Subject: Printing robots for our rental fleet

Hello,

We rent large-format 3D printing equipment to boatyards and mould shops, and want about 300 new machines a year. We need a six-axis industrial robot arm on a pedestal, carrying a plastic-pellet extruder with its hose pack. Operators change every few weeks and the machines get bumped and moved between sites. They must take that, and be put right on site.

The arm must reach 3.2 m to its wrist centre and carry 150 kg, with the load's centre up to 300 mm ahead of the tool flange. Some customers fit their own tools, so the flange must be ISO 9409-1-160-6-M10.

Parts are printed with the nozzle pointing straight down, on a bed 300 mm above the floor. They are up to 1.5 m tall and lie up to 3 m from the arm's turning axis. The nozzle should return to a point within 1 mm.

The extruder should deliver 10 kg/h at 240 °C, and a full hopper should last 20 minutes. Pellets arrive by hose, and cooling water is on hand at 4 bar. A blocked nozzle must not end in a burst. The screw must come out for cleaning with the extruder still on the arm.

Our fork trucks lift 2.5 t, and that has to cover the whole machine. It bolts to a concrete floor, and its foot may be 1.5 m wide at most. The supply is 400 V three-phase, 14 kW. We have the control cabinets already. They connect at the arm's base through two size 24B heavy-duty connectors.

The arm must meet ISO 10218-1. Someone working at the extruder must be able to stop everything from there. With the drives off, one person must be able to release each joint by itself.

Regards,
Fleet engineering

**Design reasoning**

**What 150 kg at arm's length asks of each joint**

The load's centre lies 500 mm beyond the wrist centre: 200 to the flange and 300 more. For wrist bend (J5) that is 150 × 9.81 × 0.5 = 736 N m, and roll (J4) sees the same when the wrist is bent square. They are rated at 1200 and 1150 N m. Twist (J6), at 600 N m, holds 150 kg up to 0.4 m off its axis.

The elbow (J3) must hold an estimated 5070 N m. Its motor gives 30 × 213 × 0.85 = 5430, but its reducer is rated at 4900. That costs the reducer some of its life, as reckoned below. The swing (J1) lifts nothing. The payload alone is 150 × 3.7² = 2050 kg m², which 7800 N m of peak torque turns at 3.8 rad/s² at most; the arm's own mass lowers this.

**Holding the shoulder up**

At full reach the shoulder (J2) would have to hold about 13,000 N m. Its motor gives 30 × 267 × 0.85 = 6800. A counterweight 0.7 m behind the axis that made 7800 N m would weigh 1140 kg and take the machine past 2.5 t.

Springs do it instead. Four nested coils in a swinging cylinder pull on an ear behind the shoulder. With the arm upright they are at dead centre. At 85° they give 36 kN on a lever of 217 mm, 7800 N m. J2 is then left with an estimated 6300 N m at worst.

The price is 735 MPa in the spring wire, so it has to be shot-peened, preset 54SiCr6. Plain spring wire would take a set.

**Reaching the top of a tall print**

With the nozzle 1054 mm below the flange's centre, the top layer puts the wrist 2854 mm above the floor. On its own feet the arm has its shoulder at 780, and the nozzle reaches only 2.83 m out. A 650 mm pedestal lifts the shoulder to 1430 and the reach to 3.33 m.

The pedestal is a welded S235 drum, 960 across, on a 1360 floor flange. If J2's peak torque and the balancer's act together, 25 kN m, that moment alone puts 4 × 25.3 / (12 × 1.19) = 7 kN on the worst of the twelve anchors.

**Motors in the wrist, cables through the forearm**

Three wrist motors behind the elbow would balance it, but need nested shafts and bevel gears over 1.6 m. Two 9 kg motors out in the wrist cost J3 only about 256 N m, 5% of its rating. So J5's motor lies across the wrist and drives its reducer through three spur gears. J6's sits in the tilt housing.

That leaves the forearm hollow for cables. J4's motor and reducer stand beside the axis and turn a hollow shaft through a 32:63 gear pair.

This pair comes after the reducer, so its play reaches the nozzle undivided. Assembled with 0.16 mm of play, it would let the nozzle, which lies up to 1168 mm off J4's axis, move 0.16 / 126 × 1168 = 1.5 mm, more than the 1 mm allowed. An eccentric ring round the drive closes the mesh. At its loosest place 0.08 mm remains, or 0.74 mm at the nozzle.

**Iron inboard, aluminium outboard**

Base, turret, lower arm, elbow housing and forearm are ductile iron, for stiffness. In the Ø190 forearm extension, with its 10 mm wall, the payload causes only 8 MPa. The wrist castings are aluminium A356, because every kilogram there loads J2 and J3.

At 300 a year all are sand cast with cored hollows. That asks for even walls and 3 mm of stock on machined faces. The bearing and reducer seats in the castings are milled. Gears are hobbed and case-hardened, shafts and flanges turned, the hose rail and its posts laser-cut and bent, and the extruder's plates milled. Motors, cycloidal reducers, bearings, the extruder's drive and its heaters are bought.

**Ten kilograms an hour through a 35 mm barrel**

The screw is Ø34.8. Its channel is 5.4 mm deep at the feed and 1.9 at the end. At 72 rpm the shallow end drags forward about 12 kg/h, before back-pressure. A 3 kW motor through 20:1 gives the screw 380 N m. The inverter stops at 600 N m, where the Ø24 neck sees 220 MPa.

A burst plug in the nozzle opens at 350 bar, when the barrel's plain wall carries 58 MPa. The screw's shank measures 34 over the corners of its keys and passes the 35 bore. With nozzle and draw bolt out, the screw is pushed down through the hot barrel.

**Hoses that follow the wrist**

A loose loop long enough for every pose would snag. The hose pack therefore runs on a rail above the elbow, where a spring retractor with 360 mm of stroke takes up the slack. I estimate that 300 is used. This holds only while the controller keeps J4 within ±180°, J5 ±85°, J6 ±120° and J4 + J6 within ±180°.

The motor cables run inside where they can: up a tube through J1, through the lower arm, over the elbow, and on through the J4 shaft.

**Hard use**

J1 ends on a steel pin with a Ø30 shank. Peak torque puts 28 kN on it and 300 MPa at its root. A crash at speed bends the pin, which is then renewed. J2 and J3 end on rubber dampers. Every joint's motor has a spring-applied brake; J2's holds 45 × 267 = 12,000 N m. Six guarded buttons on the connector box release the brakes one by one.

**Building and servicing it**

The base, J1 reducer and turret are joined first and set on the pedestal. Shoulder, lower arm and balancer follow. Elbow and wrist are built on the bench, where bearing preload and gear play are set, then bolted on. Harness, grease, hose pack and extruder come last. Once its hoses and leads are off, the extruder comes off whole by six screws at the tool flange.

**Against the brief**

- Reach: met with nothing spare, 3200 mm with the lower arm at its 85° limit.
- 150 kg at 300 mm: to be tested. J3 runs 3% over its reducer's rating, which shortens the reducer's life. The rating is a torque for 6000 hours, not a limit: at a constant 5070 N m it lasts 6000 × (4900 / 5070)^(10/3) = 5360. With this extruder (112 kg) it holds an estimated 4200 N m and is within it. The motors of J2 and J3 have only about 7% to spare on estimated loads, so their torque must be measured with 150 kg on the flange.
- Tool flange: met, with six M10 on a 160 mm circle, a Ø100 recess and a 10 mm pin.
- Print height and radius: met, 3.33 m at the top layer.
- 1 mm return: to be tested; J4's gears alone may use 0.74. That leaves 0.26 for the other five joints, whose play must be added up before release.
- 10 kg/h at 240 °C: to be tested.
- Hopper: met. 8 litres at 0.6 kg/l last 29 minutes.
- Blocked nozzle: plug fitted, to be tested. The barrel's stress at its thermocouple holes and nozzle thread must first be worked out for 350 bar.
- Screw removal: met, given 660 mm free below the barrel.
- Water at 4 bar: met; the feed block has 6 mm round its channel.
- Mass: 2.0 t, to be checked on the forks. Top-heavy, the machine could tip off a pallet. So two tubes run through the foot of the drum and close round the forks, 288 mm to each side of the turning axis. The arm must be folded before each lift, with J1 at zero, so that it lies across the forks. In line with them, its elbow or the extruder would meet the truck's mast before the forks are through. With the lower arm leaned right back and the forearm level, I estimate the centre of gravity within 100 mm of that axis. Half the floor flange keeps the load's centre about 680 mm from the forks' heels, and the drum's far wall is 680 + 384 = 1064 from them, so the forks must be at least 1.1 m long. Trucks are rated at 500, so check that yours lift 2.0 t at 680 + 100 = 780.
- Foot: met, 1360 mm. It has twelve 26 mm holes for floor bolts, but the anchors and the concrete they need are not yet chosen.
- Supply: met. Arm 7, screw 3 and heaters 4 would make 14 kW, before the screw motor's losses. So while the screw turns, the controller keeps two heaters in four off, in turn: 7 + 3 / 0.85 + 2 = 12.5 kW. The melt takes about 10 kg/h × 0.2 kWh/kg = 2 kW, and the screw's work gives part of that.
- Cabinet connectors: met for the arm and the extruder's signals. The extruder's power needs a line of its own, from overhead to the hose rail. Can every site provide one?
- ISO 10218-1: to be assessed.
- Stop at the extruder: not yet met in full. Either of two buttons cuts all seven drives, but the heaters stay on until their supply is wired into the stop circuit too. The one on top of the extruder is 1.9 m up at the first layer and 3.4 m at the last, out of reach on tall prints. The second hangs beside the barrel on an aluminium arm, 94 mm clear of the heaters and 200 mm above the tip. It is 0.5 m up at the first layer and 300 + 1500 + 200 = 2000 mm at the last. That is a stretch for a short person, so the cell still needs stop buttons of its own.
- Joint release: met while the cabinet supplies 24 V. Whatever hangs on a joint must be propped before that joint is released. Unpropped, it may fall until the button is let go and the brake closes, so a sign beside the buttons calls for the prop first.
- Knocks and repair on site: to be tested. The J1 pin and the dampers are made to be renewed there.
- 300 a year: the processes suit it; not costed.

Other weak spots remain. The wrist joints have no mechanical stops, only the controller's limits. Friction under the J4 wheel's screws carries 10 × 42 kN × 0.15 × 0.0395 = 2500 of the 2800 N m peak, and a dowel takes the rest.

design.py (build123d, millimetres) builds the pieces and their assembly, and ends with product, the parts list, where each made piece names the folder of its shop programs. Its other words: bodies: what moves as one, the first standing still; joins: how the copies of a body hold; joints: a tree, each at 0 in the pose drawn; stops: copies that meet at the end of a range; loops: pins that close a linkage; couples: gears, screws, belts and cables; springs: their two ends; cables: drawn only; order: each copy with the way it comes from, and how far; show: about six seconds of the product at work; stands: false if it is held, hung or bolted down; mounted: what a wall, door or bench holds; yearly: how many are made in a year; spec: the ratings, loads, sizes and flows of such a product; drives: what moves each axis; tools: tool points with their payload. Part 1 of 6:

FILE: design.py
"""Six-axis industrial robot, 150 kg at 3.2 m, on a pedestal, with a pellet extruder and its hose pack."""
import math
from collections import defaultdict
from functools import cache
from typing import NamedTuple

from build123d import *


# ---------------------------------------------------------------- axes
PEDESTAL_H = 650  # floor to the robot's feet
SHOULDER_X, SHOULDER_Z = 320, 780  # J2 from J1 and above the feet
LOWER_ARM = 1280  # J2 to J3
ELBOW_OFFSET = 200  # J3 to the J4 line
FOREARM = 1592  # J3 to the wrist centre, along J4
FLANGE_X = 200  # wrist centre to the tool face
POSE = {"J1": 100, "J2": -14, "J3": 40, "J4": 0, "J5": -26, "J6": 0}  # from lower arm upright, forearm level
RANGE = {"J1": (-170, 170), "J2": (-65, 85), "J3": (-180, 70), "J4": (-300, 300), "J5": (-130, 130), "J6": (-360, 360)}
# With the extruder on, the safety controller holds the wrist to these ranges, in jogging too, and keeps a model of the tool off the lower arm and the pedestal
# At any J4 and J6 the hot end then stays 160 from the hose rail, which it would meet at J5 = 96 either way, and further from the forearm (109). The hose pack draws 300 of the retractor's 360 at most.
TOOL_RANGE = {("J4",): (-180, 180), ("J5",): (-85, 85), ("J6",): (-120, 120), ("J4", "J6"): (-180, 180)}  # for an axis, or for the sum of two

TURRET = Pos(0, 0, PEDESTAL_H)
BASE = TURRET * Rot(0, 0, -POSE["J1"])
FLOOR = Rot(0, 0, -POSE["J1"])
LOWER = TURRET * Pos(SHOULDER_X, 0, SHOULDER_Z) * Rot(0, POSE["J2"], 0)
UPPER = LOWER * Pos(0, 0, LOWER_ARM) * Rot(0, POSE["J3"], 0)
TUBE = UPPER * Pos(0, 0, ELBOW_OFFSET) * Rot(POSE["J4"], 0, 0)
WRIST = TUBE * Pos(FOREARM, 0, 0)
TILT = WRIST * Rot(0, POSE["J5"], 0)
TOOL = TILT * Pos(FLANGE_X, 0, 0) * Rot(POSE["J6"], 0, 0)

# Faces by the way they look; the near side is -y.
UP, DOWN = Plane.XY, Plane((0, 0, 0), (1, 0, 0), (0, 0, -1))
NEAR, FAR = Plane.XZ, Plane((0, 0, 0), (1, 0, 0), (0, 1, 0))
FRONT, REAR = Plane.YZ, Plane((0, 0, 0), (0, 1, 0), (-1, 0, 0))

# ---------------------------------------------------------------- shop standards
STOCK = 3  # machining stock on castings
LEAD = 1  # lead-in chamfer of seats
SLIP, WIDE_SLIP = 0.04, 0.2  # play of a spigot, taken off the shaft; and of a large one in a milled seat
DOWEL, SMALL_DOWEL, FOOT_DOWEL = (10, 24), (6, 16), (16, 40)  # ISO 2338; half of each stands in either piece
PRESS, BALL_PRESS = 0.04, 0.02  # interference of a taper bearing's ring or a bush, and of a ball bearing's ring
PITCH = {3: 0.5, 4: 0.7, 5: 0.8, 6: 1, 8: 1.25, 10: 1.5, 12: 1.75, 16: 2, 20: 2.5}
TAP_DRILL = {3: 2.5, 4: 3.3, 5: 4.2, 6: 5, 8: 6.8, 10: 8.5, 12: 10.2, 16: 14, 20: 17.5}
CLEAR = {3: 3.4, 4: 4.5, 5: 5.5, 6: 6.6, 8: 9, 10: 11, 12: 13.5, 16: 17.5, 20: 22}
HEAD = {3: (5.5, 2.5), 4: (7, 3), 5: (8.5, 4), 6: (10, 5), 8: (13, 6), 10: (16, 8), 12: (18, 10), 16: (24, 14), 20: (30, 17)}  # ISO 4762: head, key
WASHER = {8: (8.4, 16, 1.6), 12: (13, 24, 2.5)}  # ISO 7089: bore, outside, thickness
CLINCH = {4: (5.4, 7.9, 2), 5: (6.4, 8.7, 2), 6: (8.7, 11, 4)}  # self-clinching nuts: hole, body, height
TOOLING_HOLE = 9  # through which a casting is screwed to the machine table
CENTRE = ((0, 0),)
SUB = Mode.SUBTRACT


def on(face, x=0, y=0, z=0):
    """The plane that looks the way of face and has its origin at x, y, z."""
    return Plane((x, y, z), face.x_dir, face.z_dir)


def polar(r, angle):
    return r * math.cos(math.radians(angle)), r * math.sin(math.radians(angle))


def radial(angle, r, z):
    return Plane((*polar(r, angle), z), (0, 0, 1), (*polar(1, angle), 0))


def ring(count, circle, first=None):
    """Spots spread evenly on a bolt circle, half a step off the x axis unless first is given."""
    return tuple(polar(circle / 2, (180 / count if first is None else first) + 360 * k / count) for k in range(count))


def grid(xs, ys):
    return tuple((x, y) for x in xs for y in ys)


def moved(spots, dx, dy):
    return tuple((x + dx, y + dy) for x, y in spots)


def from_below(spots):
    return tuple((x, -y) for x, y in spots)


def box(x0, x1, y0, y1, corner=None):
    return [(x, y, corner) for x, y in ((x0, y0), (x1, y0), (x1, y1), (x0, y1))]


def path(points):
    """The closed run through points as (start, end, arc). A point may end in "C1" for a chamfer or "R5" for a radius; arc is (middle, centre) or None."""
    nodes = []
    for k, point in enumerate(points):
        here, corner = Vector(point[:2]), point[2] if len(point) > 2 else None
        if not corner:
            nodes.append((here, here, None))
            continue
        back, ahead = ((Vector(points[i % len(points)][:2]) - here).normalized() for i in (k - 1, k + 1))
        size, half = float(corner[1:]), math.acos(back.dot(ahead)) / 2
        reach, inward = size if corner[0] == "C" else size / math.tan(half), (back + ahead).normalized()
        centre = here + inward * (size / math.sin(half))
        nodes.append((here + back * reach, here + ahead * reach, (centre - inward * size, centre) if corner[0] == "R" else None))
    run = []
    for (enter, leave, arc), following in zip(nodes, nodes[1:] + nodes[:1]):
        run += [(enter, leave, arc), (leave, following[0], None)]
    return [piece for piece in run if (piece[1] - piece[0]).length > 1e-6]


def outline(points, plane=Plane.XY):
    with BuildSketch(plane) as sketch:
        with BuildLine():
            for start, end, arc in path(points):
                if arc:
                    ThreePointArc(start, arc[0], end)
                else:
                    Line(start, end)
        make_face()
    return sketch.sketch


def inset(points, by):
    """A convex anticlockwise outline moved inward."""
    out = []
    for k, (x, y, corner) in enumerate(points):
        back, ahead = ((Vector(points[i % len(points)][:2]) - Vector(x, y)).normalized() for i in (k - 1, k + 1))
        step = (back + ahead).normalized() * (by / math.sin(math.acos(back.dot(ahead)) / 2))
        out.append((x + step.X, y + step.Y, corner and f"R{max(float(corner[1:]) - by, 4)}"))
    return out


def pear(small_x, small_r, big_r):
    """The outline round a circle at the origin and a smaller one at small_x < 0."""
    lean = math.degrees(math.asin((big_r - small_r) / -small_x))
    big = [(*polar(big_r / math.cos(math.radians(45 + lean / 2)), s * (45 + lean / 2)), f"R{big_r}") for s in (-1, 1)]
    small = [(*moved([polar(small_r / math.cos(math.radians(45 - lean / 2)), 180 + s * (45 - lean / 2))], small_x, 0)[0], f"R{small_r}") for s in (-1, 1)]
    return big + small


def pear_spots(small_x, small_r, big_r, by, count):
    """Spots spread evenly round a pear, by inside its outline, alike above and below its middle line."""
    lean = math.asin((big_r - small_r) / -small_x)
    big, small, top = big_r - by, small_r - by, math.pi / 2 + lean
    arc, line = big * top, -small_x * math.cos(lean)
    half, spots = arc + line + small * (math.pi - top), []
    for k in range(count // 2):
        s = (k + 0.5) * half / (count // 2)
        if s < arc:
            spots.append(polar(big, math.degrees(s / big)))
        elif s < arc + line:
            spots += moved([polar(big, math.degrees(top))], *polar(s - arc, math.degrees(top) + 90))
        else:
            spots += moved([polar(small, math.degrees(top + (s - arc - line) / small))], small_x, 0)
    return tuple(spots + [(x, -y) for x, y in reversed(spots)])


def prism(points, z0, z1, plane=UP, mode=Mode.ADD):
    extrude(outline(points, plane.offset(z0)), z1 - z0, dir=plane.z_dir, mode=mode)


def lofted(rows, plane=UP, ruled=True, mode=Mode.ADD):
    """A body through rows of (height above plane, outline)."""
    loft([outline(points, plane.offset(z)).face() for z, points in rows], ruled=ruled, mode=mode)


def turned(profile, plane=UP, spots=CENTRE, mode=Mode.ADD):
    """A profile of (radius, height) revolved about the plane's normal, once at each spot."""
    with BuildPart() as body:
        revolve(outline(profile, Plane.XZ), Axis.Z)
    add([plane.location * Pos(x, y) * body.part for x, y in spots], mode=mode)


def rod(d, z0, z1, bore=0):
    """The profile of a plain cylinder or tube."""
    return [(bore / 2, z0), (d / 2, z0), (d / 2, z1), (bore / 2, z1)]


class Holes(NamedTuple):
    """Drilled holes that start on face. With thread, d is the thread's size and thread its depth; ream gives an H7 hole with a lead-in."""
    face: Plane
    spots: tuple
    d: float
    depth: float
    thread: float = 0
    pitch: float = 0
    ream: bool = False

    @property
    def drill(self):
        if self.ream:
            return self.d - (0.3 if self.d <= 13 else 0.5)
        return (self.d - self.pitch if self.pitch else TAP_DRILL[self.d]) if self.thread else self.d


def tapped(face, spots, size, thread, pitch=0):
    return Holes(face, spots, size, thread + 3 * (pitch or PITCH[size]), thread, pitch)


def clear(face, spots, size, depth):
    return Holes(face, spots, CLEAR[size], depth)


def pinned(face, spots, dowel=DOWEL, spare=0):
    """The holes of dowels; in the piece that is put over them they are spare deeper."""
    return Holes(face, spots, dowel[0], dowel[1] / 2 + spare, ream=True)


def port(face, spots, depth):
    """A grease port, M10x1."""
    return Holes(face, spots, 10, depth, 12, 1)


def zero_hole(point, way):
    """Each axis has one on both of its links. With the axis at zero a two-pin gauge enters both."""
    return Holes(Plane(point, z_dir=way), CENTRE, 6, 6, ream=True)


def drilled(*patterns):
    for h in patterns:
        r, core = h.d / 2, h.drill / 2
        sized = h.thread or h.ream and h.depth
        step = [(r, -sized), (core, -sized)] if sized else []
        mouth = [(r + LEAD, 0.5), (r + LEAD, 0), (r, -LEAD)] if h.ream else [(r, 0.5)]
        turned([(0, 0.5), *mouth, *step, (core, -h.depth), (0, -h.depth - 0.6 * core)], h.face, h.spots, SUB)


class Seat(NamedTuple):
    """A round milled face or bore, from top down to floor along the face's normal. Inside core there is no metal; a fit has a lead-in."""
    face: Plane
    d: float
    top: float
    floor: float
    core: float = 0
    spots: tuple = CENTRE
    fit: bool = False


def milled(*seats):
    for s in seats:
        r = s.d / 2
        mouth = [(r + LEAD, s.top + 0.5), (r + LEAD, s.top), (r, s.top - LEAD)] if s.fit else [(r, s.top + 0.5)]
        turned([(0, s.top + 0.5), *mouth, (r, s.floor), (0, s.floor)], s.face, s.spots, SUB)


class Cut(NamedTuple):
    """A turned contour of (radius, height) on a round casting, from the free end (+1 or -1 along z) toward the chuck."""
    end: int
    inside: bool
    points: list


def lathed(*cuts):
    for end, inside, points in cuts:
        (r0, z0), (r1, z1), out = points[0], points[-1], points[0][1] + 10 * end
        turned([*points, (0, z1), (0, out), (r0, out)] if inside else [*points, (r1, out), (r0, out)], mode=SUB)


def faced(face, points):
    """Takes the stock off a joint face, within an outline."""
    prism(points, 0, STOCK + 1, face, SUB)


def seam(plan, z, plane=UP):
    """The joint between a case and its lid."""
    with BuildPart() as groove:
        prism(inset(plan, -1), z, z + 1.5, plane)
        prism(inset(plan, 1), z, z + 1.5, plane, SUB)
    add(groove.part, mode=SUB)


def screw_heads(face, spots, size):
    """The heads of the screws that a bought unit comes with."""
    head, hexagon = HEAD[size]
    turned([(0, 0), (head / 2, 0), (head / 2, 0.6 * size, "C0.5"), (0, 0.6 * size)], face, spots)
    for spot in spots:
        prism(moved(ring(6, 1.15 * hexagon), *spot), 0.5, size, face, SUB)


# ---------------------------------------------------------------- castings, as they leave the sand
# Base: a ribbed bell on four feet, open below.
NECK_R, NECK_TOP = 236, 288
SKIRT_R, SKIRT_Z = 362, 10
DECK_LOW, DECK_Z = 140, 165  # screw seat under the deck, and the reducer's seat on it
FOOT_ANGLES = (45, 135, 225, 315)
FOOT_PLAN = [(322, -106, "R5"), (455, -102, "R30"), (508, -55, "R30"), (508, 55, "R30"), (455, 102, "R30"), (322, 106, "R5")]
FOOT_T, GUSSET_Y = 42, 88
RIB_COUNT = 24
BOX_PAD_X, BOX_PAD_HALF_W, BOX_PAD_TOP = -378, 165, 168
SYNC_BOSS_R, SYNC_BOSS_Z, SYNC_ANGLE = 340, 190, 22.5
SYNC_PIN_FACE = Plane((*polar(SYNC_BOSS_R, SYNC_ANGLE), SYNC_BOSS_Z), (0, 0, 1), (*polar(1, SYNC_ANGLE), 0))
STOP_R, STOP_LUG_TOP, STOP_LUG_HALF_W = 275, 284, 22
DRAIN_R, DRAIN_ANGLE, DRAIN_WALL = 100, 260, 28  # J1's old grease leaves through carrier and deck, and by a hose to a plug in the skirt
DRAIN_SPOT, DRAIN_FACE = from_below([polar(DRAIN_R, DRAIN_ANGLE)]), radial(DRAIN_ANGLE, SKIRT_R + 3, 50)


@cache
def base_skin():
    with BuildPart() as foot:
        lofted([(-STOCK, FOOT_PLAN), (FOOT_T + STOCK, inset(FOOT_PLAN, 2))])
        for y in (-GUSSET_Y, GUSSET_Y):
            lofted([(FOOT_T, box(328, 448, y - 9, y + 9)), (150, box(286, 312, y - 7, y + 7))])
    with BuildPart() as rib:
        lofted([(112, box(240, 344, -11, 11)), (208, box(232, 296, -7, 7))])
    with BuildPart() as skin:
        turned([(0, SKIRT_Z), (SKIRT_R, SKIRT_Z), (SKIRT_R - 3, 88, "R20"), (312, 168, "R25"), (NECK_R + 2, 200, "R15"), (NECK_R, NECK_TOP, "R3"), (NECK_R - 10, NECK_TOP, "R3"),
                (NECK_R - 13, DECK_Z + 5, "R6"), (0, DECK_Z + 5)])
        with PolarLocations(0, len(FOOT_ANGLES), FOOT_ANGLES[0]):
            add(foot.part)
        with PolarLocations(0, RIB_COUNT, 180 / RIB_COUNT):
            add(rib.part)
        turned([(0, -100), (24, -100), (20, 0), (0, 0)], SYNC_PIN_FACE)  # seat of the J1 calibration pin
        turned([(0, -10), (18, -10), (15, 0, "R2"), (0, 0)], DRAIN_FACE)
        prism(box(BOX_PAD_X, -280, -BOX_PAD_HALF_W, BOX_PAD_HALF_W, "R8"), SKIRT_Z + 2, BOX_PAD_TOP)  # pad of the connector box
        lofted([(165, box(-STOP_R - 32, -230, -STOP_LUG_HALF_W - 4, STOP_LUG_HALF_W + 4, "R6")), (STOP_LUG_TOP, box(-STOP_R - 25, -232, -STOP_LUG_HALF_W, STOP_LUG_HALF_W, "R6"))])  # J1 stop lug
    return skin.part


@cache
def base_room():
    with BuildPart() as room:
        turned([(0, -40), (SKIRT_R - 20, -40), (SKIRT_R - 18, SKIRT_Z), (SKIRT_R - 20, 84, "R12"), (300, 154, "R12"), (244, 178, "R4"), (240, DECK_LOW - STOCK, "R10"), (47, DECK_LOW - STOCK), (47, 200), (0, 200)])
        prism(box(-120, 120, 42, 130, "R20"), -420, -250, FRONT)  # cable window
        turned([(0, -DRAIN_WALL), (15, -DRAIN_WALL, "R2"), (22, 0), (0, 0)], DRAIN_FACE, mode=SUB)
    return room.part


# Turret: a bowl on the J1 reducer, with the shoulder housing in front and the balancer's cradle behind.
TURRET_LOW, GEAR_ROOM_TOP, BOWL_FLOOR = 292, 350, 372
TURRET_WALL = 18
BOWL = [(322, [(228, -132, "R190"), (228, 132, "R190"), (0, 264, "R190"), (-252, 142, "R170"), (-252, -185, "R150"), (0, -264, "R190")]),
        (395, [(300, -150, "R90"), (300, 160, "R90"), (40, 295, "R120"), (-290, 235, "R110"), (-270, -255, "R110"), (70, -275, "R120")]),
        (470, [(470, -125, "R30"), (470, 110, "R30"), (60, 305, "R120"), (-305, 245, "R110"), (-295, -280, "R110"), (110, -295, "R120")]),
        (680, [(490, -125, "R30"), (490, 110, "R30"), (62, 310, "R120"), (-310, 250, "R110"), (-300, -285, "R110"), (120, -300, "R120")])]
RIM_FROM_FRONT = [(-420, 412), (-245, 412, "R90"), (-150, 520, "R60"), (-112, 592), (-92, 592), (-92, 650), (420, 650), (420, 900), (-420, 900)]  # y, z
RIM_FROM_SIDE = [(-500, 432), (60, 432, "R80"), (300, 660), (300, 900), (-500, 900)]  # x, z
SHOULDER_SEAT_Y, SHOULDER_MOTOR_Y, SHOULDER_R = -45, 100, 216
MOTOR_WALL = 27  # under a large motor; its screws end inside it
SHOULDER_TOP = SHOULDER_Z + 210
SHOULDER_AXIS = on(FAR, SHOULDER_X, 0, SHOULDER_Z)
SHOULDER_POST = [(88, 360, "R5"), (240, 360), (265, 381), (300, 385, "R5"), (462, 470, "R20"), (478, 780, "R5"), (112, 780, "R5")]  # x, z
J1_MOTOR_R, J1_MOTOR_ANGLE, J1_MOTOR_Z = 150, 125, 377
J1_MOTOR_AT = polar(J1_MOTOR_R, J1_MOTOR_ANGLE)
BALANCER_Y, PIVOT_X, PIVOT_Z = -190, -390, 690
CRADLE_IN, CRADLE_OUT = 178, 208  # from the balancer's middle plane
CRADLE_SIDE = [(-458, 765, "R62"), (-466, 452, "R40"), (-300, 395, "R60"), (-130, 350), (-130, 430), (-250, 480, "R120"), (-318, 610, "R150"), (-322, 765, "R62")]  # x, z
# Two webs stand the cradle on the bowl's floor and lead the balancer's pull into the ring over the reducer
CRADLE_FRONT = CRADLE_SIDE[3][0]
CRADLE_WEBS = [[(z, [(-158, -240), (CRADLE_FRONT, -240), (CRADLE_FRONT, -75), (-158, -75, "R6")]) for z in (BOWL_FLOOR - 2, 428)],
               [(BOWL_FLOOR - 2, [(-256, -165), (-232, -201), (-232, -45, "R6"), (-256, -45, "R6")]), (480, [(-302, -165), (-258, -231), (-258, -45, "R6"), (-302, -45, "R6")])]]  # front and rear: z, plan
STOP_BOSS_Z, PLATE_PAD_Y = 296, 304
SHOULDER_PORTS = ring(2, 304, 135)  # grease in and out
MOTOR_WALL_TOOLING = ring(8, 160)  # in pockets under the motor's flange
# J2's stops: a lug on the lower arm has a damper on each side, which meets a horn of the turret just beyond the range.
OVERRUN, DAMPER_T = 2.5, 29
BUFFER_ANGLE, BUFFER_R, BUFFER_HALF, BUFFER_Y = 27, 257, 22, -60
BUFFER_REACH, BUFFER_END = BUFFER_HALF + DAMPER_T, BUFFER_Y + 42
REAR_HORN, FRONT_HORN = (on(NEAR, SHOULDER_X, 0, SHOULDER_Z).rotated((0, BUFFER_ANGLE + end + side * OVERRUN, 0)) for end, side in zip(RANGE["J2"], (-1, 1)))
HORN_WALL = 26  # the front horn is cored out from the far side, to this behind its face and its near side
HORN_POCKET = [(BUFFER_REACH + HORN_WALL, 222, "R10"), (165, 249, "R10"), (BUFFER_REACH + HORN_WALL, 272, "R10")]


@cache
def turret_skin():
    with BuildPart() as cradle:
        trough = on(FRONT, PIVOT_X, BALANCER_Y, PIVOT_Z - 48).rotated((0, 11, 0))
        prism([(-CRADLE_OUT, 250), (-CRADLE_OUT, -CRADLE_OUT, "R200"), (CRADLE_OUT, -CRADLE_OUT, "R200"), (CRADLE_OUT, 250), (CRADLE_IN, 250), (CRADLE_IN, -CRADLE_IN, "R170"), (-CRADLE_IN, -CRADLE_IN, "R170"),
               (-CRADLE_IN, 250)], -200, 400, trough)
        prism(CRADLE_SIDE, -100, 500, NEAR, Mode.INTERSECT)
    with BuildPart() as webs:
        for rows in CRADLE_WEBS:
            lofted(rows)
        middle = (CRADLE_IN + CRADLE_OUT) / 2
        prism([(-middle, 250), (-middle, -middle, "R185"), (middle, -middle, "R185"), (middle, 250)], -200, 400, trough, SUB)
    with BuildPart() as skin:
        lofted(BOWL)
        hollow = [(z + rise, inset(plan, wall)) for (z, plan), rise, wall in zip(BOWL, (20, 17, 10, 10), (12, 12, TURRET_WALL, TURRET_WALL))]
        with BuildPart(mode=SUB):
            lofted(hollow)
            prism(box(-600, 600, -600, 600), 0, BOWL_FLOOR, mode=SUB)
        prism(RIM_FROM_FRONT, -600, 600, FRONT, SUB)
        prism(RIM_FROM_SIDE, -500, 500, NEAR, SUB)
        prism([(BUFFER_REACH, 200), (BUFFER_REACH, 290, "R4"), (84, 290, "R20"), (215, 258), (190, 238)], -BUFFER_Y - 42, -BUFFER_Y + 42, FRONT_HORN)
        lofted([(-BUFFER_END - 1, HORN_POCKET), (-BUFFER_Y + 42 - HORN_WALL, inset(HORN_POCKET, 2))], FRONT_HORN, mode=SUB)
        prism([(-BUFFER_REACH, 190), (-BUFFER_REACH, 288, "R3"), (-165, 156, "R20"), (-150, 120)], -20, -SHOULDER_SEAT_Y, REAR_HORN)
        turned(rod(2 * SHOULDER_R + 22, -200, SHOULDER_SEAT_Y + 4), SHOULDER_AXIS, mode=SUB)
        prism([(-BUFFER_REACH, 222), (-BUFFER_REACH, 288, "R3"), (-104, 226, "R6"), (-100, 206, "R3")], 30, -BUFFER_Y + 42, REAR_HORN)
        turned([(0, TURRET_LOW - STOCK), (NECK_R, TURRET_LOW - STOCK), (NECK_R + 1, BOWL_FLOOR), (0, BOWL_FLOOR)])
        turned(rod(236, BOWL_FLOOR - 5, J1_MOTOR_Z + STOCK), spots=[J1_MOTOR_AT])
        prism(SHOULDER_POST, -SHOULDER_MOTOR_Y + 12, -SHOULDER_SEAT_Y - 8, NEAR)
        turned([(0, SHOULDER_SEAT_Y - STOCK), (SHOULDER_R - 4, SHOULDER_SEAT_Y - STOCK, "R8"), (SHOULDER_R, 5, "R40"), (190, 58, "R30"), (136, SHOULDER_MOTOR_Y + STOCK, "R8"), (0, SHOULDER_MOTOR_Y + STOCK)], SHOULDER_AXIS)
        turned([(0, 30), (18, 30), (15, SHOULDER_MOTOR_Y - 4, "R2"), (0, SHOULDER_MOTOR_Y - 4)], SHOULDER_AXIS, SHOULDER_PORTS)
        add(cradle.part)
        add(webs.part)
        prism(box(SHOULDER_X - 76, SHOULDER_X + 76, SHOULDER_SEAT_Y + 2, 30, "R6"), SHOULDER_TOP - 22, SHOULDER_TOP)  # flat for the J2 calibration mark
        prism(box(0, 600, -100, 100), SHOULDER_TOP, SHOULDER_TOP + 20, mode=SUB)
        prism(box(-30, 110, 352, 428, "R10"), -PLATE_PAD_Y, -272, NEAR)  # pad for the rating plate
        turned([(0, STOP_BOSS_Z), (32, STOP_BOSS_Z, "R4"), (34, 392), (0, 392)], spots=[(STOP_R, 0)])
    return skin.part


@cache
def turret_room():
    with BuildPart() as room:
        turned([(0, TURRET_LOW - 40), (187, TURRET_LOW - 40), (187, GEAR_ROOM_TOP, "R4"), (52, GEAR_ROOM_TOP), (52, BOWL_FLOOR + 20), (0, BOWL_FLOOR + 20)])
        turned(rod(108, GEAR_ROOM_TOP - 20, J1_MOTOR_Z + 20), spots=[(J1_MOTOR_AT[0] * 0.98, J1_MOTOR_AT[1] * 0.98)])
        turned([(0, SHOULDER_SEAT_Y - 40), (173.5, SHOULDER_SEAT_Y - 40), (173.5, 46, "R4"), (126, SHOULDER_MOTOR_Y - MOTOR_WALL, "R10"), (54, SHOULDER_MOTOR_Y - MOTOR_WALL), (54, SHOULDER_MOTOR_Y + 30), (0, SHOULDER_MOTOR_Y + 30)], SHOULDER_AXIS)
        turned(rod(22, SHOULDER_MOTOR_Y - 6, SHOULDER_MOTOR_Y + 30), SHOULDER_AXIS, MOTOR_WALL_TOOLING)
        with BuildPart() as pocket:  # the post is hollow, and open to the far side
            prism([(108, 392, "R12"), (296, 408, "R12"), (444, 484, "R12"), (452, 700, "R12"), (124, 700, "R12")], -SHOULDER_MOTOR_Y - 10, -SHOULDER_SEAT_Y - 28, NEAR)
            turned(rod(2 * SHOULDER_R + 4, -100, 200), SHOULDER_AXIS, mode=SUB)
        add(pocket.part)
    return room.part


# Lower arm: a hollow six-sided beam between two cups.
ARM_WALL, ARM_PARTING_Y = 13, -250
ARM_ROWS = [(-10, -166, 166, -135, 135, -130, -338), (200, -156, 160, -128, 96, -120, -340), (420, -138, 146, -116, 58, -112, -338), (680, -130, 138, -112, 44, -112, -338),
            (880, -130, 132, -114, 44, -130, -340), (980, -132, 130, -116, 50, -162, -340), (1130, -136, 134, -118, 76, -200, -340),
            (1288, -140, 140, -118, 112, -216, -340)]  # z, back, front, back and front of the outer face, inner y, outer y
LOW_HUB_R, LOW_HUB_Y, LOW_WEB = 176, -120, 28  # y of the reducer's output face
TOP_HUB_R, TOP_HUB_Y, TOP_WEB = 147, -208, 26
HUB_RECESS = 5
HUBS = [(0, LOW_HUB_R, LOW_HUB_Y, LOW_WEB), (LOWER_ARM, TOP_HUB_R, TOP_HUB_Y, TOP_WEB)]
HUB_LIPS = [(-200, -288), (250, -350), (LOWER_ARM - 230, -350), (LOWER_ARM + 180, -296)]  # z, y: the cups' mouths are cut aslant
EAR_R, EAR_LUG_R, EAR_GAP, EAR_LUG_T = 222, 40, 41, 30
EAR_ANGLE = math.degrees(math.atan2(SHOULDER_Z - PIVOT_Z, SHOULDER_X - PIVOT_X))  # dead centre with the arm upright
EAR_AT = polar(EAR_R, 180 + EAR_ANGLE)
ARM_PADS = [(-32, 530), (-34, 760), (-34, 980)]  # x, z: tapped pads for brackets
HOLDER_SPOTS, HOLDER_GRIP = grid([0], (-38, 38)), 27  # the screws of a harness holder, and the wall that they pass
ARM_HOLDERS = [(-18, 310), (-32, 1030)]  # x, z: the holders stand inside, and are screwed on through pairs of pads
ARM_HOLDER_PADS = [(x + across_arm, z) for x, z in ARM_HOLDERS for _, across_arm in HOLDER_SPOTS]
ARM_WINDOWS, ARM_STUDS, ARM_STUD_Y = (596, 830), grid((-62, 62), (506, 660)), -105  # on the inner face
ARM_PAD_Y = -347
DAMPER_X, DAMPER_Y, DAMPER_Z = 136, -154, 868
BACK_DAMPER_X, BACK_DAMPER_Y, BACK_DAMPER_Z = -140, -176, 1100  # for J3's far end
ARM_RECESS_FACE = Plane((105, -295, 1120), (0, 0, 1), (*polar(1, -33), 0))  # a shallow recess in the bevel under the upper cup
BUFFER_PLANE = NEAR.rotated((0, BUFFER_ANGLE, 0))


def arm_section(back, front, face_back, face_front, inner_y, outer_y):
    return [(face_back, outer_y, "R22"), (face_front, outer_y, "R22"), (front, ARM_PARTING_Y, "R60"), (front - 5, inner_y, "R14"), (back + 5, inner_y, "R14"), (back, ARM_PARTING_Y, "R60")]


def balancer_hollow(wall):
    """The hollow in the arm's back that takes the balancer's collar when J2 lies hard on its rear damper."""
    pivot = (Rot(0, 2 * OVERRUN - RANGE["J2"][0], 0) * Pos(PIVOT_X - SHOULDER_X, BALANCER_Y, PIVOT_Z - SHOULDER_Z)).position
    turned([(0, 100), (176 + wall, 100), (176 + wall, 366 + wall / 2, f"R{16 + wall}"), (120, 410 + 1.3 * wall), (0, 410 + 1.3 * wall)], Plane(pivot, FAR.z_dir, Vector(EAR_AT[0], BALANCER_Y, EAR_AT[1]) - pivot), mode=SUB)


@cache
def lower_arm_skin():
    with BuildPart() as skin:
        lofted([(z, arm_section(*row)) for z, *row in ARM_ROWS], ruled=False)
        balancer_hollow(0)
        for z, r, y, _ in HUBS:
            turned([(0, y + HUB_RECESS + STOCK), (r - 3, y + HUB_RECESS + STOCK), (r, ARM_PARTING_Y + 4), (r - 4, -380), (0, -380)], on(FAR, z=z))
        prism([(y, z) for z, y in HUB_LIPS] + [(-420, HUB_LIPS[-1][0]), (-420, HUB_LIPS[0][0])], -200, 200, FRONT, SUB)
        ear = NEAR.rotated((0, -EAR_ANGLE, 0))
        for y in (-BALANCER_Y - EAR_GAP / 2 - EAR_LUG_T, -BALANCER_Y + EAR_GAP / 2):
            prism([(-140, 72), (-EAR_R - EAR_LUG_R, 36, "R34"), (-EAR_R - EAR_LUG_R, -36, "R34"), (-140, -72)], y, y + EAR_LUG_T, ear)
        turned([(0, 330), (22, 330), (18, -ARM_PAD_Y, "R3"), (0, -ARM_PAD_Y)], NEAR, ARM_PADS + ARM_HOLDER_PADS)
        turned([(0, -120), (14, -120), (11, ARM_STUD_Y, "R2"), (0, ARM_STUD_Y)], FAR, [(x, -z) for x, z in ARM_STUDS])
        prism(box(-BUFFER_HALF, BUFFER_HALF, BUFFER_R - 29, BUFFER_R + 29, "R2"), -BUFFER_END, 120, BUFFER_PLANE)
        lofted([(103, box(-BUFFER_HALF - 2, BUFFER_HALF + 1, BUFFER_R - 31, BUFFER_R + 30, "R3")), (128, box(-52, BUFFER_HALF + 2, BUFFER_R - 46, BUFFER_R + 34, "R8"))], BUFFER_PLANE)
        prism(box(BACK_DAMPER_Y - 52, BACK_DAMPER_Y + 27, BACK_DAMPER_Z - 42, BACK_DAMPER_Z + 42, "R8"), BACK_DAMPER_X, BACK_DAMPER_X + 32, FRONT)
        prism(box(DAMPER_Y - 28, DAMPER_Y + 28, DAMPER_Z - 42, DAMPER_Z + 42, "R8"), DAMPER_X - 18, DAMPER_X, FRONT)
        lofted([(-4, box(-30, 30, -18, 18, "R8")), (6, box(-38, 38, -26, 26, "R16"))], ARM_RECESS_FACE, mode=SUB)
    return skin.part


@cache
def lower_arm_room():
    with BuildPart() as room:
        lofted([(z, inset(arm_section(*row), ARM_WALL)) for z, *row in ARM_ROWS], ruled=False)
        prism(box(-200, 200, -400, 0), 90, LOWER_ARM - 70, mode=Mode.INTERSECT)
        balancer_hollow(ARM_WALL)
        for x, z in ARM_HOLDERS:
            prism(box(x - 50, x + 50, z - 17, z + 17, "R8"), -ARM_PAD_Y - HOLDER_GRIP, -ARM_PAD_Y, NEAR, SUB)
        for z in ARM_WINDOWS:
            prism(box(-30, 30, z - 48, z + 48, "R29"), 70, 160, NEAR)
        for (z, r, y, web), toward in zip(HUBS, (-90, 90)):
            hub = on(FAR, z=z)
            turned(rod(2 * r + 30, y - web - 12, y + 30), hub, mode=SUB)
            turned([(0, -420), (r - 15, -420), (r - 17, y - web - STOCK, "R4"), (r - 66, y - web - STOCK), (r - 70, y - web + 6), (r - 110, y - web + 6), (r - 110, y - 6), (r - 70, y - 6), (r - 66, y + 40), (0, y + 40)], hub)
            prism(pear(-0.72 * r, 0.46 * r, r - 24), 300, 420, on(NEAR, z=z).rotated((0, -toward, 0)))  # the mouth runs out along the beam
    return room.part


# Arm housing: the J4 barrel lies across the J3 drum; a plate at its rear carries the J4 drive on the far side.
HOUSING_REAR, HOUSING_FRONT, HOUSING_WALL = -115, 385, 12
HOUSING_ROWS = [(-105, 122, 58, 330), (0, 127, -30, 334), (140, 130, -62, 334), (280, 127, 14, 330), (376, 121, 77, 323)]  # x, half width, bottom, top
ELBOW_SEAT_Y, ELBOW_MOTOR_Y, ELBOW_R = -147, 136, 165
J4_DRIVE_R, J4_DRIVE_ANGLE, J4_THROW = 190, 18, 0.15  # the drive sits in an eccentric ring of this throw
J4_FACE = Plane((HOUSING_REAR, 0, ELBOW_OFFSET), (0, *polar(1, 180 + J4_DRIVE_ANGLE)), (-1, 0, 0))
J4_DRIVE_AT, ECCENTRIC_D = ((J4_THROW - J4_DRIVE_R, 0),), 158  # the ring's seat
J4_MOTOR_FLAT = 128  # from the J4 axis: a flat that keeps the raw wall 8 from the motor
REAR_SEAL_DEPTH, REAR_BOSS_DEPTH = 38, 58  # a lip seal ahead of the rear bearing shuts the gear room off from the hollow
HOLLOW_PORT = on(DOWN, 165, 0, -66)  # it drains the hollow, and shows whether that seal leaks
NOSE_PAD_FACE = on(NEAR, 310, -114, 290)  # a tapped pad for brackets
J4_PEAR, J4_PLATE_T = (-J4_DRIVE_R, 126, 164), 20
J4_PLATE = pear(*J4_PEAR)
J4_RIM, J4_RIM_WALL = 50, 21  # the wall round the gear room
J4_PLATE_NEAR_Y = -145  # trimmed to clear the J3 reducer
J4_DRAINS = grid((-108, -150), (-101, 101))  # plugged holes in the gear room's floor, by which the casting is held
RAIL_PADS, HARNESS_PAD_X, RAIL_PAD_Z = (-40, 250), 122, 340  # pads for the hose rail and the harness clamp
ELBOW_LUG, LUG_FACE = [(140, 110), (140, -60), (225, -82, "R70"), (380, 44, "R8"), (372, 170)], on(NEAR, y=-144)  # x, z; it carries the stop block
ELBOW_PORTS = [on(DOWN, 0, 108, -128), on(REAR, -128, 108, 0)]  # grease in and out
ELBOW_HORN = NEAR.rotated((0, OVERRUN - RANGE["J3"][0], 0))  # the lower arm's frame, as the horn meets the damper on its back


def housing_rows(wall):
    return [(x, inset(box(-half, half, low, top, "R116"), wall)) for x, half, low, top in HOUSING_ROWS]


def elbow_drum():
    return [(0, ELBOW_SEAT_Y - STOCK), (ELBOW_R, ELBOW_SEAT_Y - STOCK), (ELBOW_R + 1, -92, "R20"), (152, -60, "R20"), (120, -30, "R30"), (120, ELBOW_MOTOR_Y + STOCK, "R4"), (0, ELBOW_MOTOR_Y + STOCK)]


@cache
def arm_housing_skin():
    with BuildPart() as skin:
        prism(J4_PLATE, -J4_PLATE_T, J4_RIM + STOCK, J4_FACE)
        prism(box(-200, 0, -200, J4_PLATE_NEAR_Y), 0, 400, mode=SUB)
        lofted(housing_rows(0), FRONT, ruled=False)
        prism(box(-160, -J4_MOTOR_FLAT, -90, 90), HOUSING_REAR - HOUSING_FRONT, -J4_PLATE_T, J4_FACE, SUB)
        turned(elbow_drum(), FAR)
        turned([(0, 325), (114, 325), (127, 362), (127, HOUSING_FRONT + STOCK, "R2"), (0, HOUSING_FRONT + STOCK)], on(FRONT, z=ELBOW_OFFSET))
        for x in RAIL_PADS:
            prism(box(x - 24, x + 24, -56, 56, "R12"), 304, RAIL_PAD_Z)
        prism(box(HARNESS_PAD_X - 50, HARNESS_PAD_X + 50, -18, 18, "R12"), 310, RAIL_PAD_Z)
        prism(ELBOW_LUG, -28, 0, LUG_FACE)
        face, middle = BACK_DAMPER_X - DAMPER_T, BACK_DAMPER_Z - LOWER_ARM
        lofted([(119, box(face - 72, face, middle - 54, middle + 50, "R10")), (24 - BACK_DAMPER_Y, box(face - 28, face, middle - 39, middle + 39, "R8"))], ELBOW_HORN)
        for face in ELBOW_PORTS:
            turned(rod(28, -16, 0), face)
        turned(rod(28, -24, 0), HOLLOW_PORT)
        prism(box(-24, 24, -28, 28, "R6"), -90, 0, NOSE_PAD_FACE)
    return skin.part


@cache
def arm_housing_room():
    with BuildPart() as gear_room:
        prism(inset(J4_PLATE, J4_RIM_WALL), STOCK, J4_RIM + 40, J4_FACE)
        prism(box(-300, 0, -200, J4_PLATE_NEAR_Y + 10), 0, 400, mode=SUB)
        turned(elbow_drum(), FAR, mode=SUB)
    with BuildPart() as room:
        lofted(housing_rows(HOUSING_WALL), FRONT, ruled=False)
        turned(elbow_drum(), FAR, mode=SUB)
        turned(rod(400, 312, 400), on(FRONT, z=ELBOW_OFFSET), mode=SUB)
        turned([(0, 20), (260, 20), (260, -J4_PLATE_T), (96, -J4_PLATE_T), (82, -REAR_BOSS_DEPTH), (0, -REAR_BOSS_DEPTH)], J4_FACE, mode=SUB)
        prism(box(-160, HOUSING_WALL - J4_MOTOR_FLAT, -90, 90), HOUSING_REAR - HOUSING_FRONT, 0, J4_FACE, SUB)
        prism(box(-160, 0, -50, 50), -J4_PLATE_T - HOUSING_WALL - 2, 0, J4_FACE, SUB)  # a full wall between the ring's seat and the hollow
        turned(rod(164, 300, HOUSING_FRONT + 40), on(FRONT, z=ELBOW_OFFSET))
        add(gear_room.part)
        turned([(0, -REAR_BOSS_DEPTH - 6), (62, -REAR_BOSS_DEPTH - 6), (62, -REAR_SEAL_DEPTH), (68, -REAR_SEAL_DEPTH), (68, 40), (0, 40)], J4_FACE)
        turned(rod(ECCENTRIC_D - 2 * STOCK, -J4_PLATE_T - 1, 40), J4_FACE, J4_DRIVE_AT)
        turned([(0, ELBOW_SEAT_Y - 40), (139, ELBOW_SEAT_Y - 40), (139, -68, "R4"), (107, -38, "R20"), (107, ELBOW_MOTOR_Y - MOTOR_WALL, "R8"), (54, ELBOW_MOTOR_Y - MOTOR_WALL), (54, ELBOW_MOTOR_Y + 30), (0, ELBOW_MOTOR_Y + 30)], FAR)
        turned(rod(22, ELBOW_MOTOR_Y - 6, ELBOW_MOTOR_Y + 30), FAR, MOTOR_WALL_TOOLING)
    return room.part


# Wrist housing: a neck that widens into a fork; the near prong is the floor of the J5 gear case.
WRIST_REAR, THROAT_X = -517, -214
GEAR_FACE_Y, NEAR_PRONG_Y, FAR_PRONG_Y, CABLE_FACE_Y = -135, -102, 102, 135
WRIST_ROWS = [(-505, 98, 98, 92), (-430, 118, 104, 70), (-330, 126, 116, 45), (THROAT_X, 126, 128, 35)]  # x, half width, half height, corner
WRIST_WALL = 11
GEAR_PEAR, CABLE_PEAR = (-385, 110, 160), (-290, 100, 100)
GEAR_PLATE, CABLE_PLATE = pear(*GEAR_PEAR), pear(*CABLE_PEAR)
GEAR_FACE, CABLE_FACE = on(NEAR, y=GEAR_FACE_Y), on(FAR, y=CABLE_FACE_Y)
J5_MOTOR_X, J5_IDLER_X = -288, -162
COLLAR_R = 120  # flanges of tube, extension and wrist


def wrist_rows(wall):
    return [(x, inset(box(-w, w, -h, h, f"R{r}"), wall)) for x, w, h, r in WRIST_ROWS]


@cache
def wrist_skin():
    with BuildPart() as skin:
        lofted(wrist_rows(0), FRONT, ruled=False)
        turned([(0, WRIST_REAR - STOCK), (COLLAR_R, WRIST_REAR - STOCK), (COLLAR_R, WRIST_REAR + 26, "R6"), (90, WRIST_REAR + 44), (0, WRIST_REAR + 44)], FRONT)
        prism(GEAR_PLATE, GEAR_FACE_Y - NEAR_PRONG_Y, STOCK, GEAR_FACE)
        prism(CABLE_PLATE, FAR_PRONG_Y - CABLE_FACE_Y, STOCK, CABLE_FACE)
    return skin.part


@cache
def wrist_room():
    with BuildPart() as room:
        lofted(wrist_rows(WRIST_WALL), FRONT, ruled=False)
        prism(box(WRIST_REAR + 20, THROAT_X - WRIST_WALL, NEAR_PRONG_Y - 9, FAR_PRONG_Y + 9), -200, 200, mode=Mode.INTERSECT)
        turned(rod(144, WRIST_REAR - 40, WRIST_REAR + 30), FRONT)
        turned(rod(144, -32, 40), GEAR_FACE, [(J5_MOTOR_X, 0)])
        turned(rod(120, -32, 40), CABLE_FACE, [(J5_MOTOR_X - 8, 0)])
        turned(rod(180, -60, 40), GEAR_FACE)
        turned(rod(100, -60, 40), CABLE_FACE)
    return room.part


# Tilt housing: a square barrel for the J6 motor, with a pad on each side.
TILT_REAR, TILT_FRONT, TILT_NEAR_Y, TILT_FAR_Y = -160, 106, -90, 94
TILT_SECTION = box(-80, 86, -76, 76, "R40")
TILT_PAD_WALL = 31  # under the J5 reducer; the holes of its screws end inside it


@cache
def tilt_housing_skin():
    with BuildPart() as skin:
        prism(TILT_SECTION, TILT_REAR - STOCK, TILT_FRONT - 20, FRONT)
        turned([(0, 60), (74, 60), (91.5, TILT_FRONT - 26, "R6"), (91.5, TILT_FRONT + STOCK), (0, TILT_FRONT + STOCK)], FRONT)
        turned([(0, 40), (72, 40), (86, 66, "R8"), (86, -TILT_NEAR_Y + HUB_RECESS + STOCK), (0, -TILT_NEAR_Y + HUB_RECESS + STOCK)], NEAR)
        turned([(0, 70), (56, 70), (52, TILT_FAR_Y + STOCK), (0, TILT_FAR_Y + STOCK)], FAR)
    return skin.part


@cache
def tilt_housing_room():
    with BuildPart() as room:
        prism(box(TILT_NEAR_Y + TILT_PAD_WALL, 72, -62, 62, "R24"), TILT_REAR - 40, TILT_FRONT - 16, FRONT)
        turned(rod(144, TILT_FRONT - 22, TILT_FRONT + 40), FRONT)
        turned(rod(42, 60, TILT_FAR_Y + 30), FAR)
    return room.part


# Covers: dishes on the outline of the face that they close. Rows are (height, inset).
GEAR_COVER_OUT, GEAR_COVER_IN = [(-STOCK, 0), (22, 1), (62, 29), (70, 44), (81, 56)], [(-30, 25), (-STOCK, 23), (34, 24), (61, 42), (73, 66)]
CABLE_COVER_OUT, CABLE_COVER_IN = [(-STOCK, 0), (14, 1), (38, 24)], [(-30, 21), (-STOCK, 19), (16, 20), (31, 32)]
REAR_COVER_OUT, REAR_COVER_IN = [(0, 20), (60, 21.5), (72, 29), (79, 44)], [(-30, 30), (-STOCK, 28), (58, 29.5), (65, 35), (70, 48)]
REAR_COVER_RIM, WHEEL_SEAL_Z = 13, 86


def dish(plate, rows):
    lofted([(z, inset(plate, by)) for z, by in rows])


@cache
def gear_cover_skin():
    top = GEAR_COVER_OUT[-1][0]
    with BuildPart() as skin:
        dish(GEAR_PLATE, GEAR_COVER_OUT)
        turned([(0, top - 1), (72, top - 1), (68, top + 4), (60, top + 4), (57, top + 1), (0, top + 1)])  # badge ring over the axis
        turned([(0, top - 1), (30, top - 1), (27, top + 3), (0, top + 3)], spots=[(J5_IDLER_X, 0), (J5_MOTOR_X, 0)])
    return skin.part


@cache
def gear_cover_room():
    with BuildPart() as room:
        dish(GEAR_PLATE, GEAR_COVER_IN)
        turned([(0, 70), (18, 70), (14, 76), (0, 76)])  # room for the screw in the shaft's end
        turned([(0, 70), (29, 70), (23, 76), (0, 76)], spots=[(J5_IDLER_X, 0), (J5_MOTOR_X, 0)])  # the two bosses are cored to the roof's thickness
    return room.part

@cache
def cable_cover_skin():
    with BuildPart() as skin:
        dish(CABLE_PLATE, CABLE_COVER_OUT)
    return skin.part


@cache
def cable_cover_room():
    with BuildPart() as room:
        dish(CABLE_PLATE, CABLE_COVER_IN)
    return room.part


@cache
def rear_cover_skin():
    with BuildPart() as skin:
        dish(J4_PLATE, [(-STOCK, 0), (REAR_COVER_RIM, 0.5)])
        prism(box(-J4_PLATE_NEAR_Y, 200, -200, 200), -10, 20, UP.rotated((0, 0, J4_DRIVE_ANGLE)), SUB)
        dish(J4_PLATE, REAR_COVER_OUT)
        turned([(0, 74), (56, 74), (52, WHEEL_SEAL_Z), (0, WHEEL_SEAL_Z)])  # boss of the lip seal
    return skin.part


@cache
def rear_cover_room():
    with BuildPart() as room:
        dish(J4_PLATE, REAR_COVER_IN)
        turned(rod(68, 58, WHEEL_SEAL_Z + 25))
    return room.part


# Round castings, about z: spring cylinder, its cap, arm tube and extension.
CYLINDER_REAR, CYLINDER_FRONT, CYLINDER_R, CYLINDER_BOSS = -140, 338, 166, 173.5
CYLINDER_BAND, CYLINDER_BAND_END = 3, -62  # the raised band round its rear
CYLINDER_MOUTH = 72  # at the rear, for the jack that holds the rod out while the ear's pin goes in
CAP_SEAT, CAP_POCKET, CAP_NOSE, CAP_SLEEVE = 352, 375, 425, 285
TUBE_REAR, TUBE_WALL_X, TUBE_FRONT = 387, 414, 720
EXTENSION_FRONT, EXTENSION_R, COLLAR_T, COLLAR_PILOT = FOREARM + WRIST_REAR, 95, 18, 170
HATCH_X, HATCH_Y = 478, 117
TUBE_HOLDER_X, TUBE_HOLDER_Y = 600, -107  # the pad through which the wrist cables' holder is screwed on
LIFTING_EYE = (-CYLINDER_R - 17, 20)  # x, z


@cache
def spring_cylinder_skin():
    with BuildPart() as skin:
        turned([(0, CYLINDER_REAR), (CYLINDER_R + CYLINDER_BAND, CYLINDER_REAR, "R26"), (CYLINDER_R + CYLINDER_BAND, CYLINDER_BAND_END, "R4"), (CYLINDER_R, CYLINDER_BAND_END + 6, "R4"), (CYLINDER_R, 296), (CYLINDER_R + 6, 304),
                (CYLINDER_R + 6, CYLINDER_FRONT + STOCK), (0, CYLINDER_FRONT + STOCK)])
        for angle in (90, 270):  # a rib along each side
            prism([(CYLINDER_R - 2, -8), (CYLINDER_R + CYLINDER_BAND, -4, "R2"), (CYLINDER_R + CYLINDER_BAND, 4, "R2"), (CYLINDER_R - 2, 8)], 30, 310, UP.rotated((0, 0, angle)))
        for side in (NEAR, FAR):
            turned([(0, 145), (50, 145), (44, CYLINDER_BOSS + STOCK), (0, CYLINDER_BOSS + STOCK)], side)
        prism([*moved([(23, -42), (23, 42)], *LIFTING_EYE), *((LIFTING_EYE[0] - 17, LIFTING_EYE[1] + z, "R14") for z in (13, -13))], -9, 9, NEAR)
    return skin.part


@cache
def spring_cylinder_room():
    with BuildPart() as room:
        turned([(0, CYLINDER_REAR - 40), (CYLINDER_MOUTH / 2, CYLINDER_REAR - 40), (CYLINDER_MOUTH / 2, CYLINDER_REAR + 13), (153, CYLINDER_REAR + 13, "R14"), (153, 290), (145, 304), (145, CYLINDER_FRONT + 50), (0, CYLINDER_FRONT + 50)])
    return room.part


@cache
def cylinder_cap_skin():
    with BuildPart() as skin:
        turned([(0, CAP_SLEEVE), (40, CAP_SLEEVE), (44, CAP_SEAT, "R5"), (139.5, CAP_SEAT), (140, CYLINDER_FRONT - 8), (151, CYLINDER_FRONT - 8), (151.2, CYLINDER_FRONT - STOCK), (171.5, CYLINDER_FRONT - STOCK), (171, CYLINDER_FRONT + 20, "R3"),
                (148, CYLINDER_FRONT + 20), (146, 372, "R6"), (103, 378), (101, 392, "R4"), (52, 394, "R6"), (50, CAP_NOSE, "R4"), (0, CAP_NOSE)])
        turned([(47.5, CAP_SEAT - 1), (88.5, CAP_SEAT - 1), (88, CAP_POCKET, "R2"), (48.5, CAP_POCKET, "R3")], mode=SUB)
    return skin.part


@cache
def cylinder_cap_room():
    with BuildPart() as room:
        turned(rod(44, CAP_SLEEVE - 30, CAP_NOSE + 30))
    return room.part


@cache
def arm_tube_skin():
    with BuildPart() as skin:
        turned([(0, TUBE_REAR - STOCK), (118, TUBE_REAR - STOCK), (118, 412, "R6"), (111, 420, "R6"), (102, TUBE_FRONT - 40, "R10"), (COLLAR_R, TUBE_FRONT - 28, "R5"), (COLLAR_R, TUBE_FRONT + STOCK), (0, TUBE_FRONT + STOCK)])
        prism(box(-52, 52, HATCH_X - 54, HATCH_X + 62, "R26"), 85, HATCH_Y, NEAR)
        prism(box(-50, 50, TUBE_HOLDER_X - 14, TUBE_HOLDER_X + 14, "R13"), 80, -TUBE_HOLDER_Y, NEAR)
    return skin.part


@cache
def arm_tube_room():
    with BuildPart() as room:
        turned([(0, TUBE_REAR - 40), (30, TUBE_REAR - 40), (30, TUBE_WALL_X + STOCK), (100, TUBE_WALL_X + STOCK, "R10"), (92, TUBE_FRONT - 50), (82, TUBE_FRONT - 30), (82, TUBE_FRONT + 40), (0, TUBE_FRONT + 40)])
        prism(box(-60, 60, TUBE_HOLDER_X - 17, TUBE_HOLDER_X + 17), -TUBE_HOLDER_Y - HOLDER_GRIP, 110, NEAR, SUB)
        prism(box(-30, 30, HATCH_X - 34, HATCH_X + 42, "R16"), 70, HATCH_Y + 30, NEAR)
    return room.part


@cache
def arm_extension_skin():
    with BuildPart() as skin:
        turned([(0, TUBE_FRONT - 5), (88, TUBE_FRONT - 5), (88, TUBE_FRONT - STOCK), (COLLAR_R, TUBE_FRONT - STOCK), (COLLAR_R, TUBE_FRONT + COLLAR_T + STOCK, "R2"), (EXTENSION_R, TUBE_FRONT + COLLAR_T + STOCK, "R2"),
                (EXTENSION_R, EXTENSION_FRONT - COLLAR_T - STOCK, "R2"), (COLLAR_R, EXTENSION_FRONT - COLLAR_T - STOCK, "R2"), (COLLAR_R, EXTENSION_FRONT + STOCK), (88, EXTENSION_FRONT + STOCK),
                (88, EXTENSION_FRONT + 5), (0, EXTENSION_FRONT + 5)])
    return skin.part


@cache
def arm_extension_room():
    with BuildPart() as room:
        turned([(0, TUBE_FRONT - 40), (76, TUBE_FRONT - 40), (76, TUBE_FRONT + 10), (85, TUBE_FRONT + 30), (85, EXTENSION_FRONT - 30), (76, EXTENSION_FRONT - 10), (76, EXTENSION_FRONT + 40), (0, EXTENSION_FRONT + 40)])
    return room.part


# ---------------------------------------------------------------- bought units
class Motor(NamedTuple):
    """An AC servo motor. Its flange lies on z = 0 and its shaft points to -z."""
    name: str
    square: float
    corner: float
    length: float
    flange: float
    spigot: float
    circle: float
    screw: int
    shaft: float
    reach: float
    shoulder: float
    kg: float

    @property
    def spots(self):
        return ring(4, self.circle)

    @property
    def socket_d(self):
        return 0.16 * self.square + 4

    @property
    def sockets(self):
        """Keyed sockets on the rear end: power with brake, and resolver with thermistor."""
        return grid([0], (-0.22 * self.square, 0.22 * self.square))

    @property
    def plug_end(self):
        """Where the cable leaves an angled plug, from the foot of its socket."""
        return 1.3 * self.socket_d, 0, SOCKET_H + self.socket_d / 2 + 1.5


LARGE_MOTOR = Motor("AC servo motor 180 mm, 400 V, 5.5 kW, 30 N m, 90 N m peak, 4500 rpm at most, 24 V brake of 45 N m, resolver, thermistor, angled plugs", 180, 232, 258, 18, 114.3, 200, 12, 28, 60, 10, 27)
SMALL_MOTOR = Motor("AC servo motor 108 mm, 400 V, 2.7 kW, 10 N m, 30 N m peak, 5000 rpm at most, 24 V brake of 14 N m, resolver, thermistor, angled plugs", 108, 138, 205, 12, 95, 115, 8, 24, 45, 6, 9)
KEY_W, KEY_HIGH, KEYWAY_HIGH = 8, 3, 3.3  # DIN 6885, 8 x 7
SHAFT_THREAD = 19  # M8 in the end of a shaft
SOCKET_H = 14
RUN = 0.05  # play a side inside bought units


def keyed_bore(d, z0, z1):
    turned(rod(d, z0, z1), mode=SUB)
    prism(box(0, d / 2 + KEYWAY_HIGH, -KEY_W / 2, KEY_W / 2), z0, z1, mode=SUB)


def key(d, z0, z1):
    prism(box(0, d / 2 + KEY_HIGH, -KEY_W / 2 + 0.01, KEY_W / 2 - 0.01), z0, z1)


def shaft_thread(face, z):
    return tapped(on(face, z=z), CENTRE, 8, SHAFT_THREAD)


def motor_bearing_sizes(m):
    """Bore, outside and width of a motor's bearings, and where they lie."""
    return m.shaft + 6, 0.42 * m.square + 6, 0.07 * m.length, (0.05 * m.length, 0.6 * m.length)


@cache
def make_motor_case(m):
    bore, outside, width, (front, rear) = motor_bearing_sizes(m)
    half, room, long = m.square / 2, 0.43 * m.square, m.length
    with BuildPart() as case:
        prism(box(-half, half, -half, half), 0, long)
        turned([(0, 0), (m.corner / 2, 0), (m.corner / 2, long, "C2"), (0, long)], mode=Mode.INTERSECT)
        for angle in (45, 135, 225, 315):
            wide = WASHER[m.screw][1] / 2 + 0.5
            prism(box(m.circle / 2 - wide, m.corner, -wide, wide, f"R{wide - 1}"), m.flange, long, UP.rotated((0, 0, angle)), SUB)
            for y in (-0.3 * half, 0.3 * half):  # cooling grooves
                prism(box(half - 3, half + 1, y - 0.12 * half, y + 0.12 * half), 0.16 * long, 0.76 * long, UP.rotated((0, 0, angle - 45)), SUB)
        for z in (0.12 * long, 0.84 * long):  # end shield and rear cover
            seam(box(-half, half, -half, half), z)
        screw_heads(on(UP, z=long), grid((-0.8 * half, 0.8 * half), (-0.36 * half, 0.36 * half)), 4)
        turned(rod(m.spigot - SLIP, -3.5, 0))
        turned(rod(m.socket_d, long, long + SOCKET_H), spots=m.sockets)
        turned([(0, -4), (bore / 2 + 0.5, -4), (bore / 2 + 0.5, front), (outside / 2, front), (outside / 2, front + width), (room, front + width), (room, rear), (outside / 2, rear), (outside / 2, rear + width), (room, rear + width),
                (room, 0.97 * long), (0, 0.97 * long)], mode=SUB)
        drilled(clear(on(UP, z=m.flange), m.spots, m.screw, m.flange + 1))
    return case.part


@cache
def make_motor_stator(m):
    room, gap, long = 0.43 * m.square, 0.26 * m.square, m.length
    with BuildPart() as stator:
        turned([(gap + 4, 0.14 * long, "R3"), (room - 5, 0.14 * long, "R3"), (room - 5, 0.2 * long), (room, 0.2 * long), (room, 0.52 * long), (room - 5, 0.52 * long), (room - 5, 0.58 * long, "R3"), (gap + 4, 0.58 * long, "R3"),
                (gap + 4, 0.52 * long), (gap, 0.52 * long), (gap, 0.2 * long), (gap + 4, 0.2 * long)])
    return stator.part


@cache
def make_motor_rotor(m):
    bore, _, width, (front, rear) = motor_bearing_sizes(m)
    r, tip, magnets, long = bore / 2 - RUN, (m.shaft - 0.02) / 2, 0.26 * m.square - 0.8, m.length
    with BuildPart() as rotor:
        turned([(0, -m.reach), (tip, -m.reach, "C1"), (tip, -m.shoulder), (r, -m.shoulder), (r, front + width + RUN), (r + 4, front + width + RUN), (r + 4, 0.2 * long), (magnets, 0.2 * long), (magnets, 0.52 * long), (r + 4, 0.52 * long),
                (r + 4, rear - RUN), (r, rear - RUN), (r, 0.69 * long), (0.36 * m.square, 0.69 * long), (0.36 * m.square, 0.71 * long), (r, 0.71 * long), (r, 0.93 * long), (0, 0.93 * long)])  # with magnets and brake disc
        key(m.shaft, 3 - m.reach, -m.shoulder - 4)
        drilled(shaft_thread(DOWN, -m.reach))
    return rotor.part


@cache
def make_motor_bearing(m):
    bore, outside, width, _ = motor_bearing_sizes(m)
    with BuildPart() as bearing:
        turned(rod(outside, 0, width, bore))
    return bearing.part


@cache
def make_motor_brake(m):
    with BuildPart() as brake:
        turned(rod(0.86 * m.square, 0.71 * m.length + 0.3, 0.83 * m.length, m.shaft + 12))
    return brake.part


@cache
def make_motor_resolver(m):
    with BuildPart() as resolver:
        turned(rod(m.shaft + 30, 0.83 * m.length, 0.93 * m.length, m.shaft + 7))
    return resolver.part


@cache
def make_motor_plug(m):
    """It is set to any direction about its socket."""
    r, (reach, _, level) = m.socket_d / 2, m.plug_end
    with BuildPart() as plug:
        turned([(0, SOCKET_H), (r + 2, SOCKET_H, "C1"), (r + 2, level + r + 1, f"R{r / 2}"), (0, level + r + 1)])
        turned([(0, 0), (r, 0), (r, reach, "C2"), (0, reach)], on(FRONT, z=level))
    return plug.part
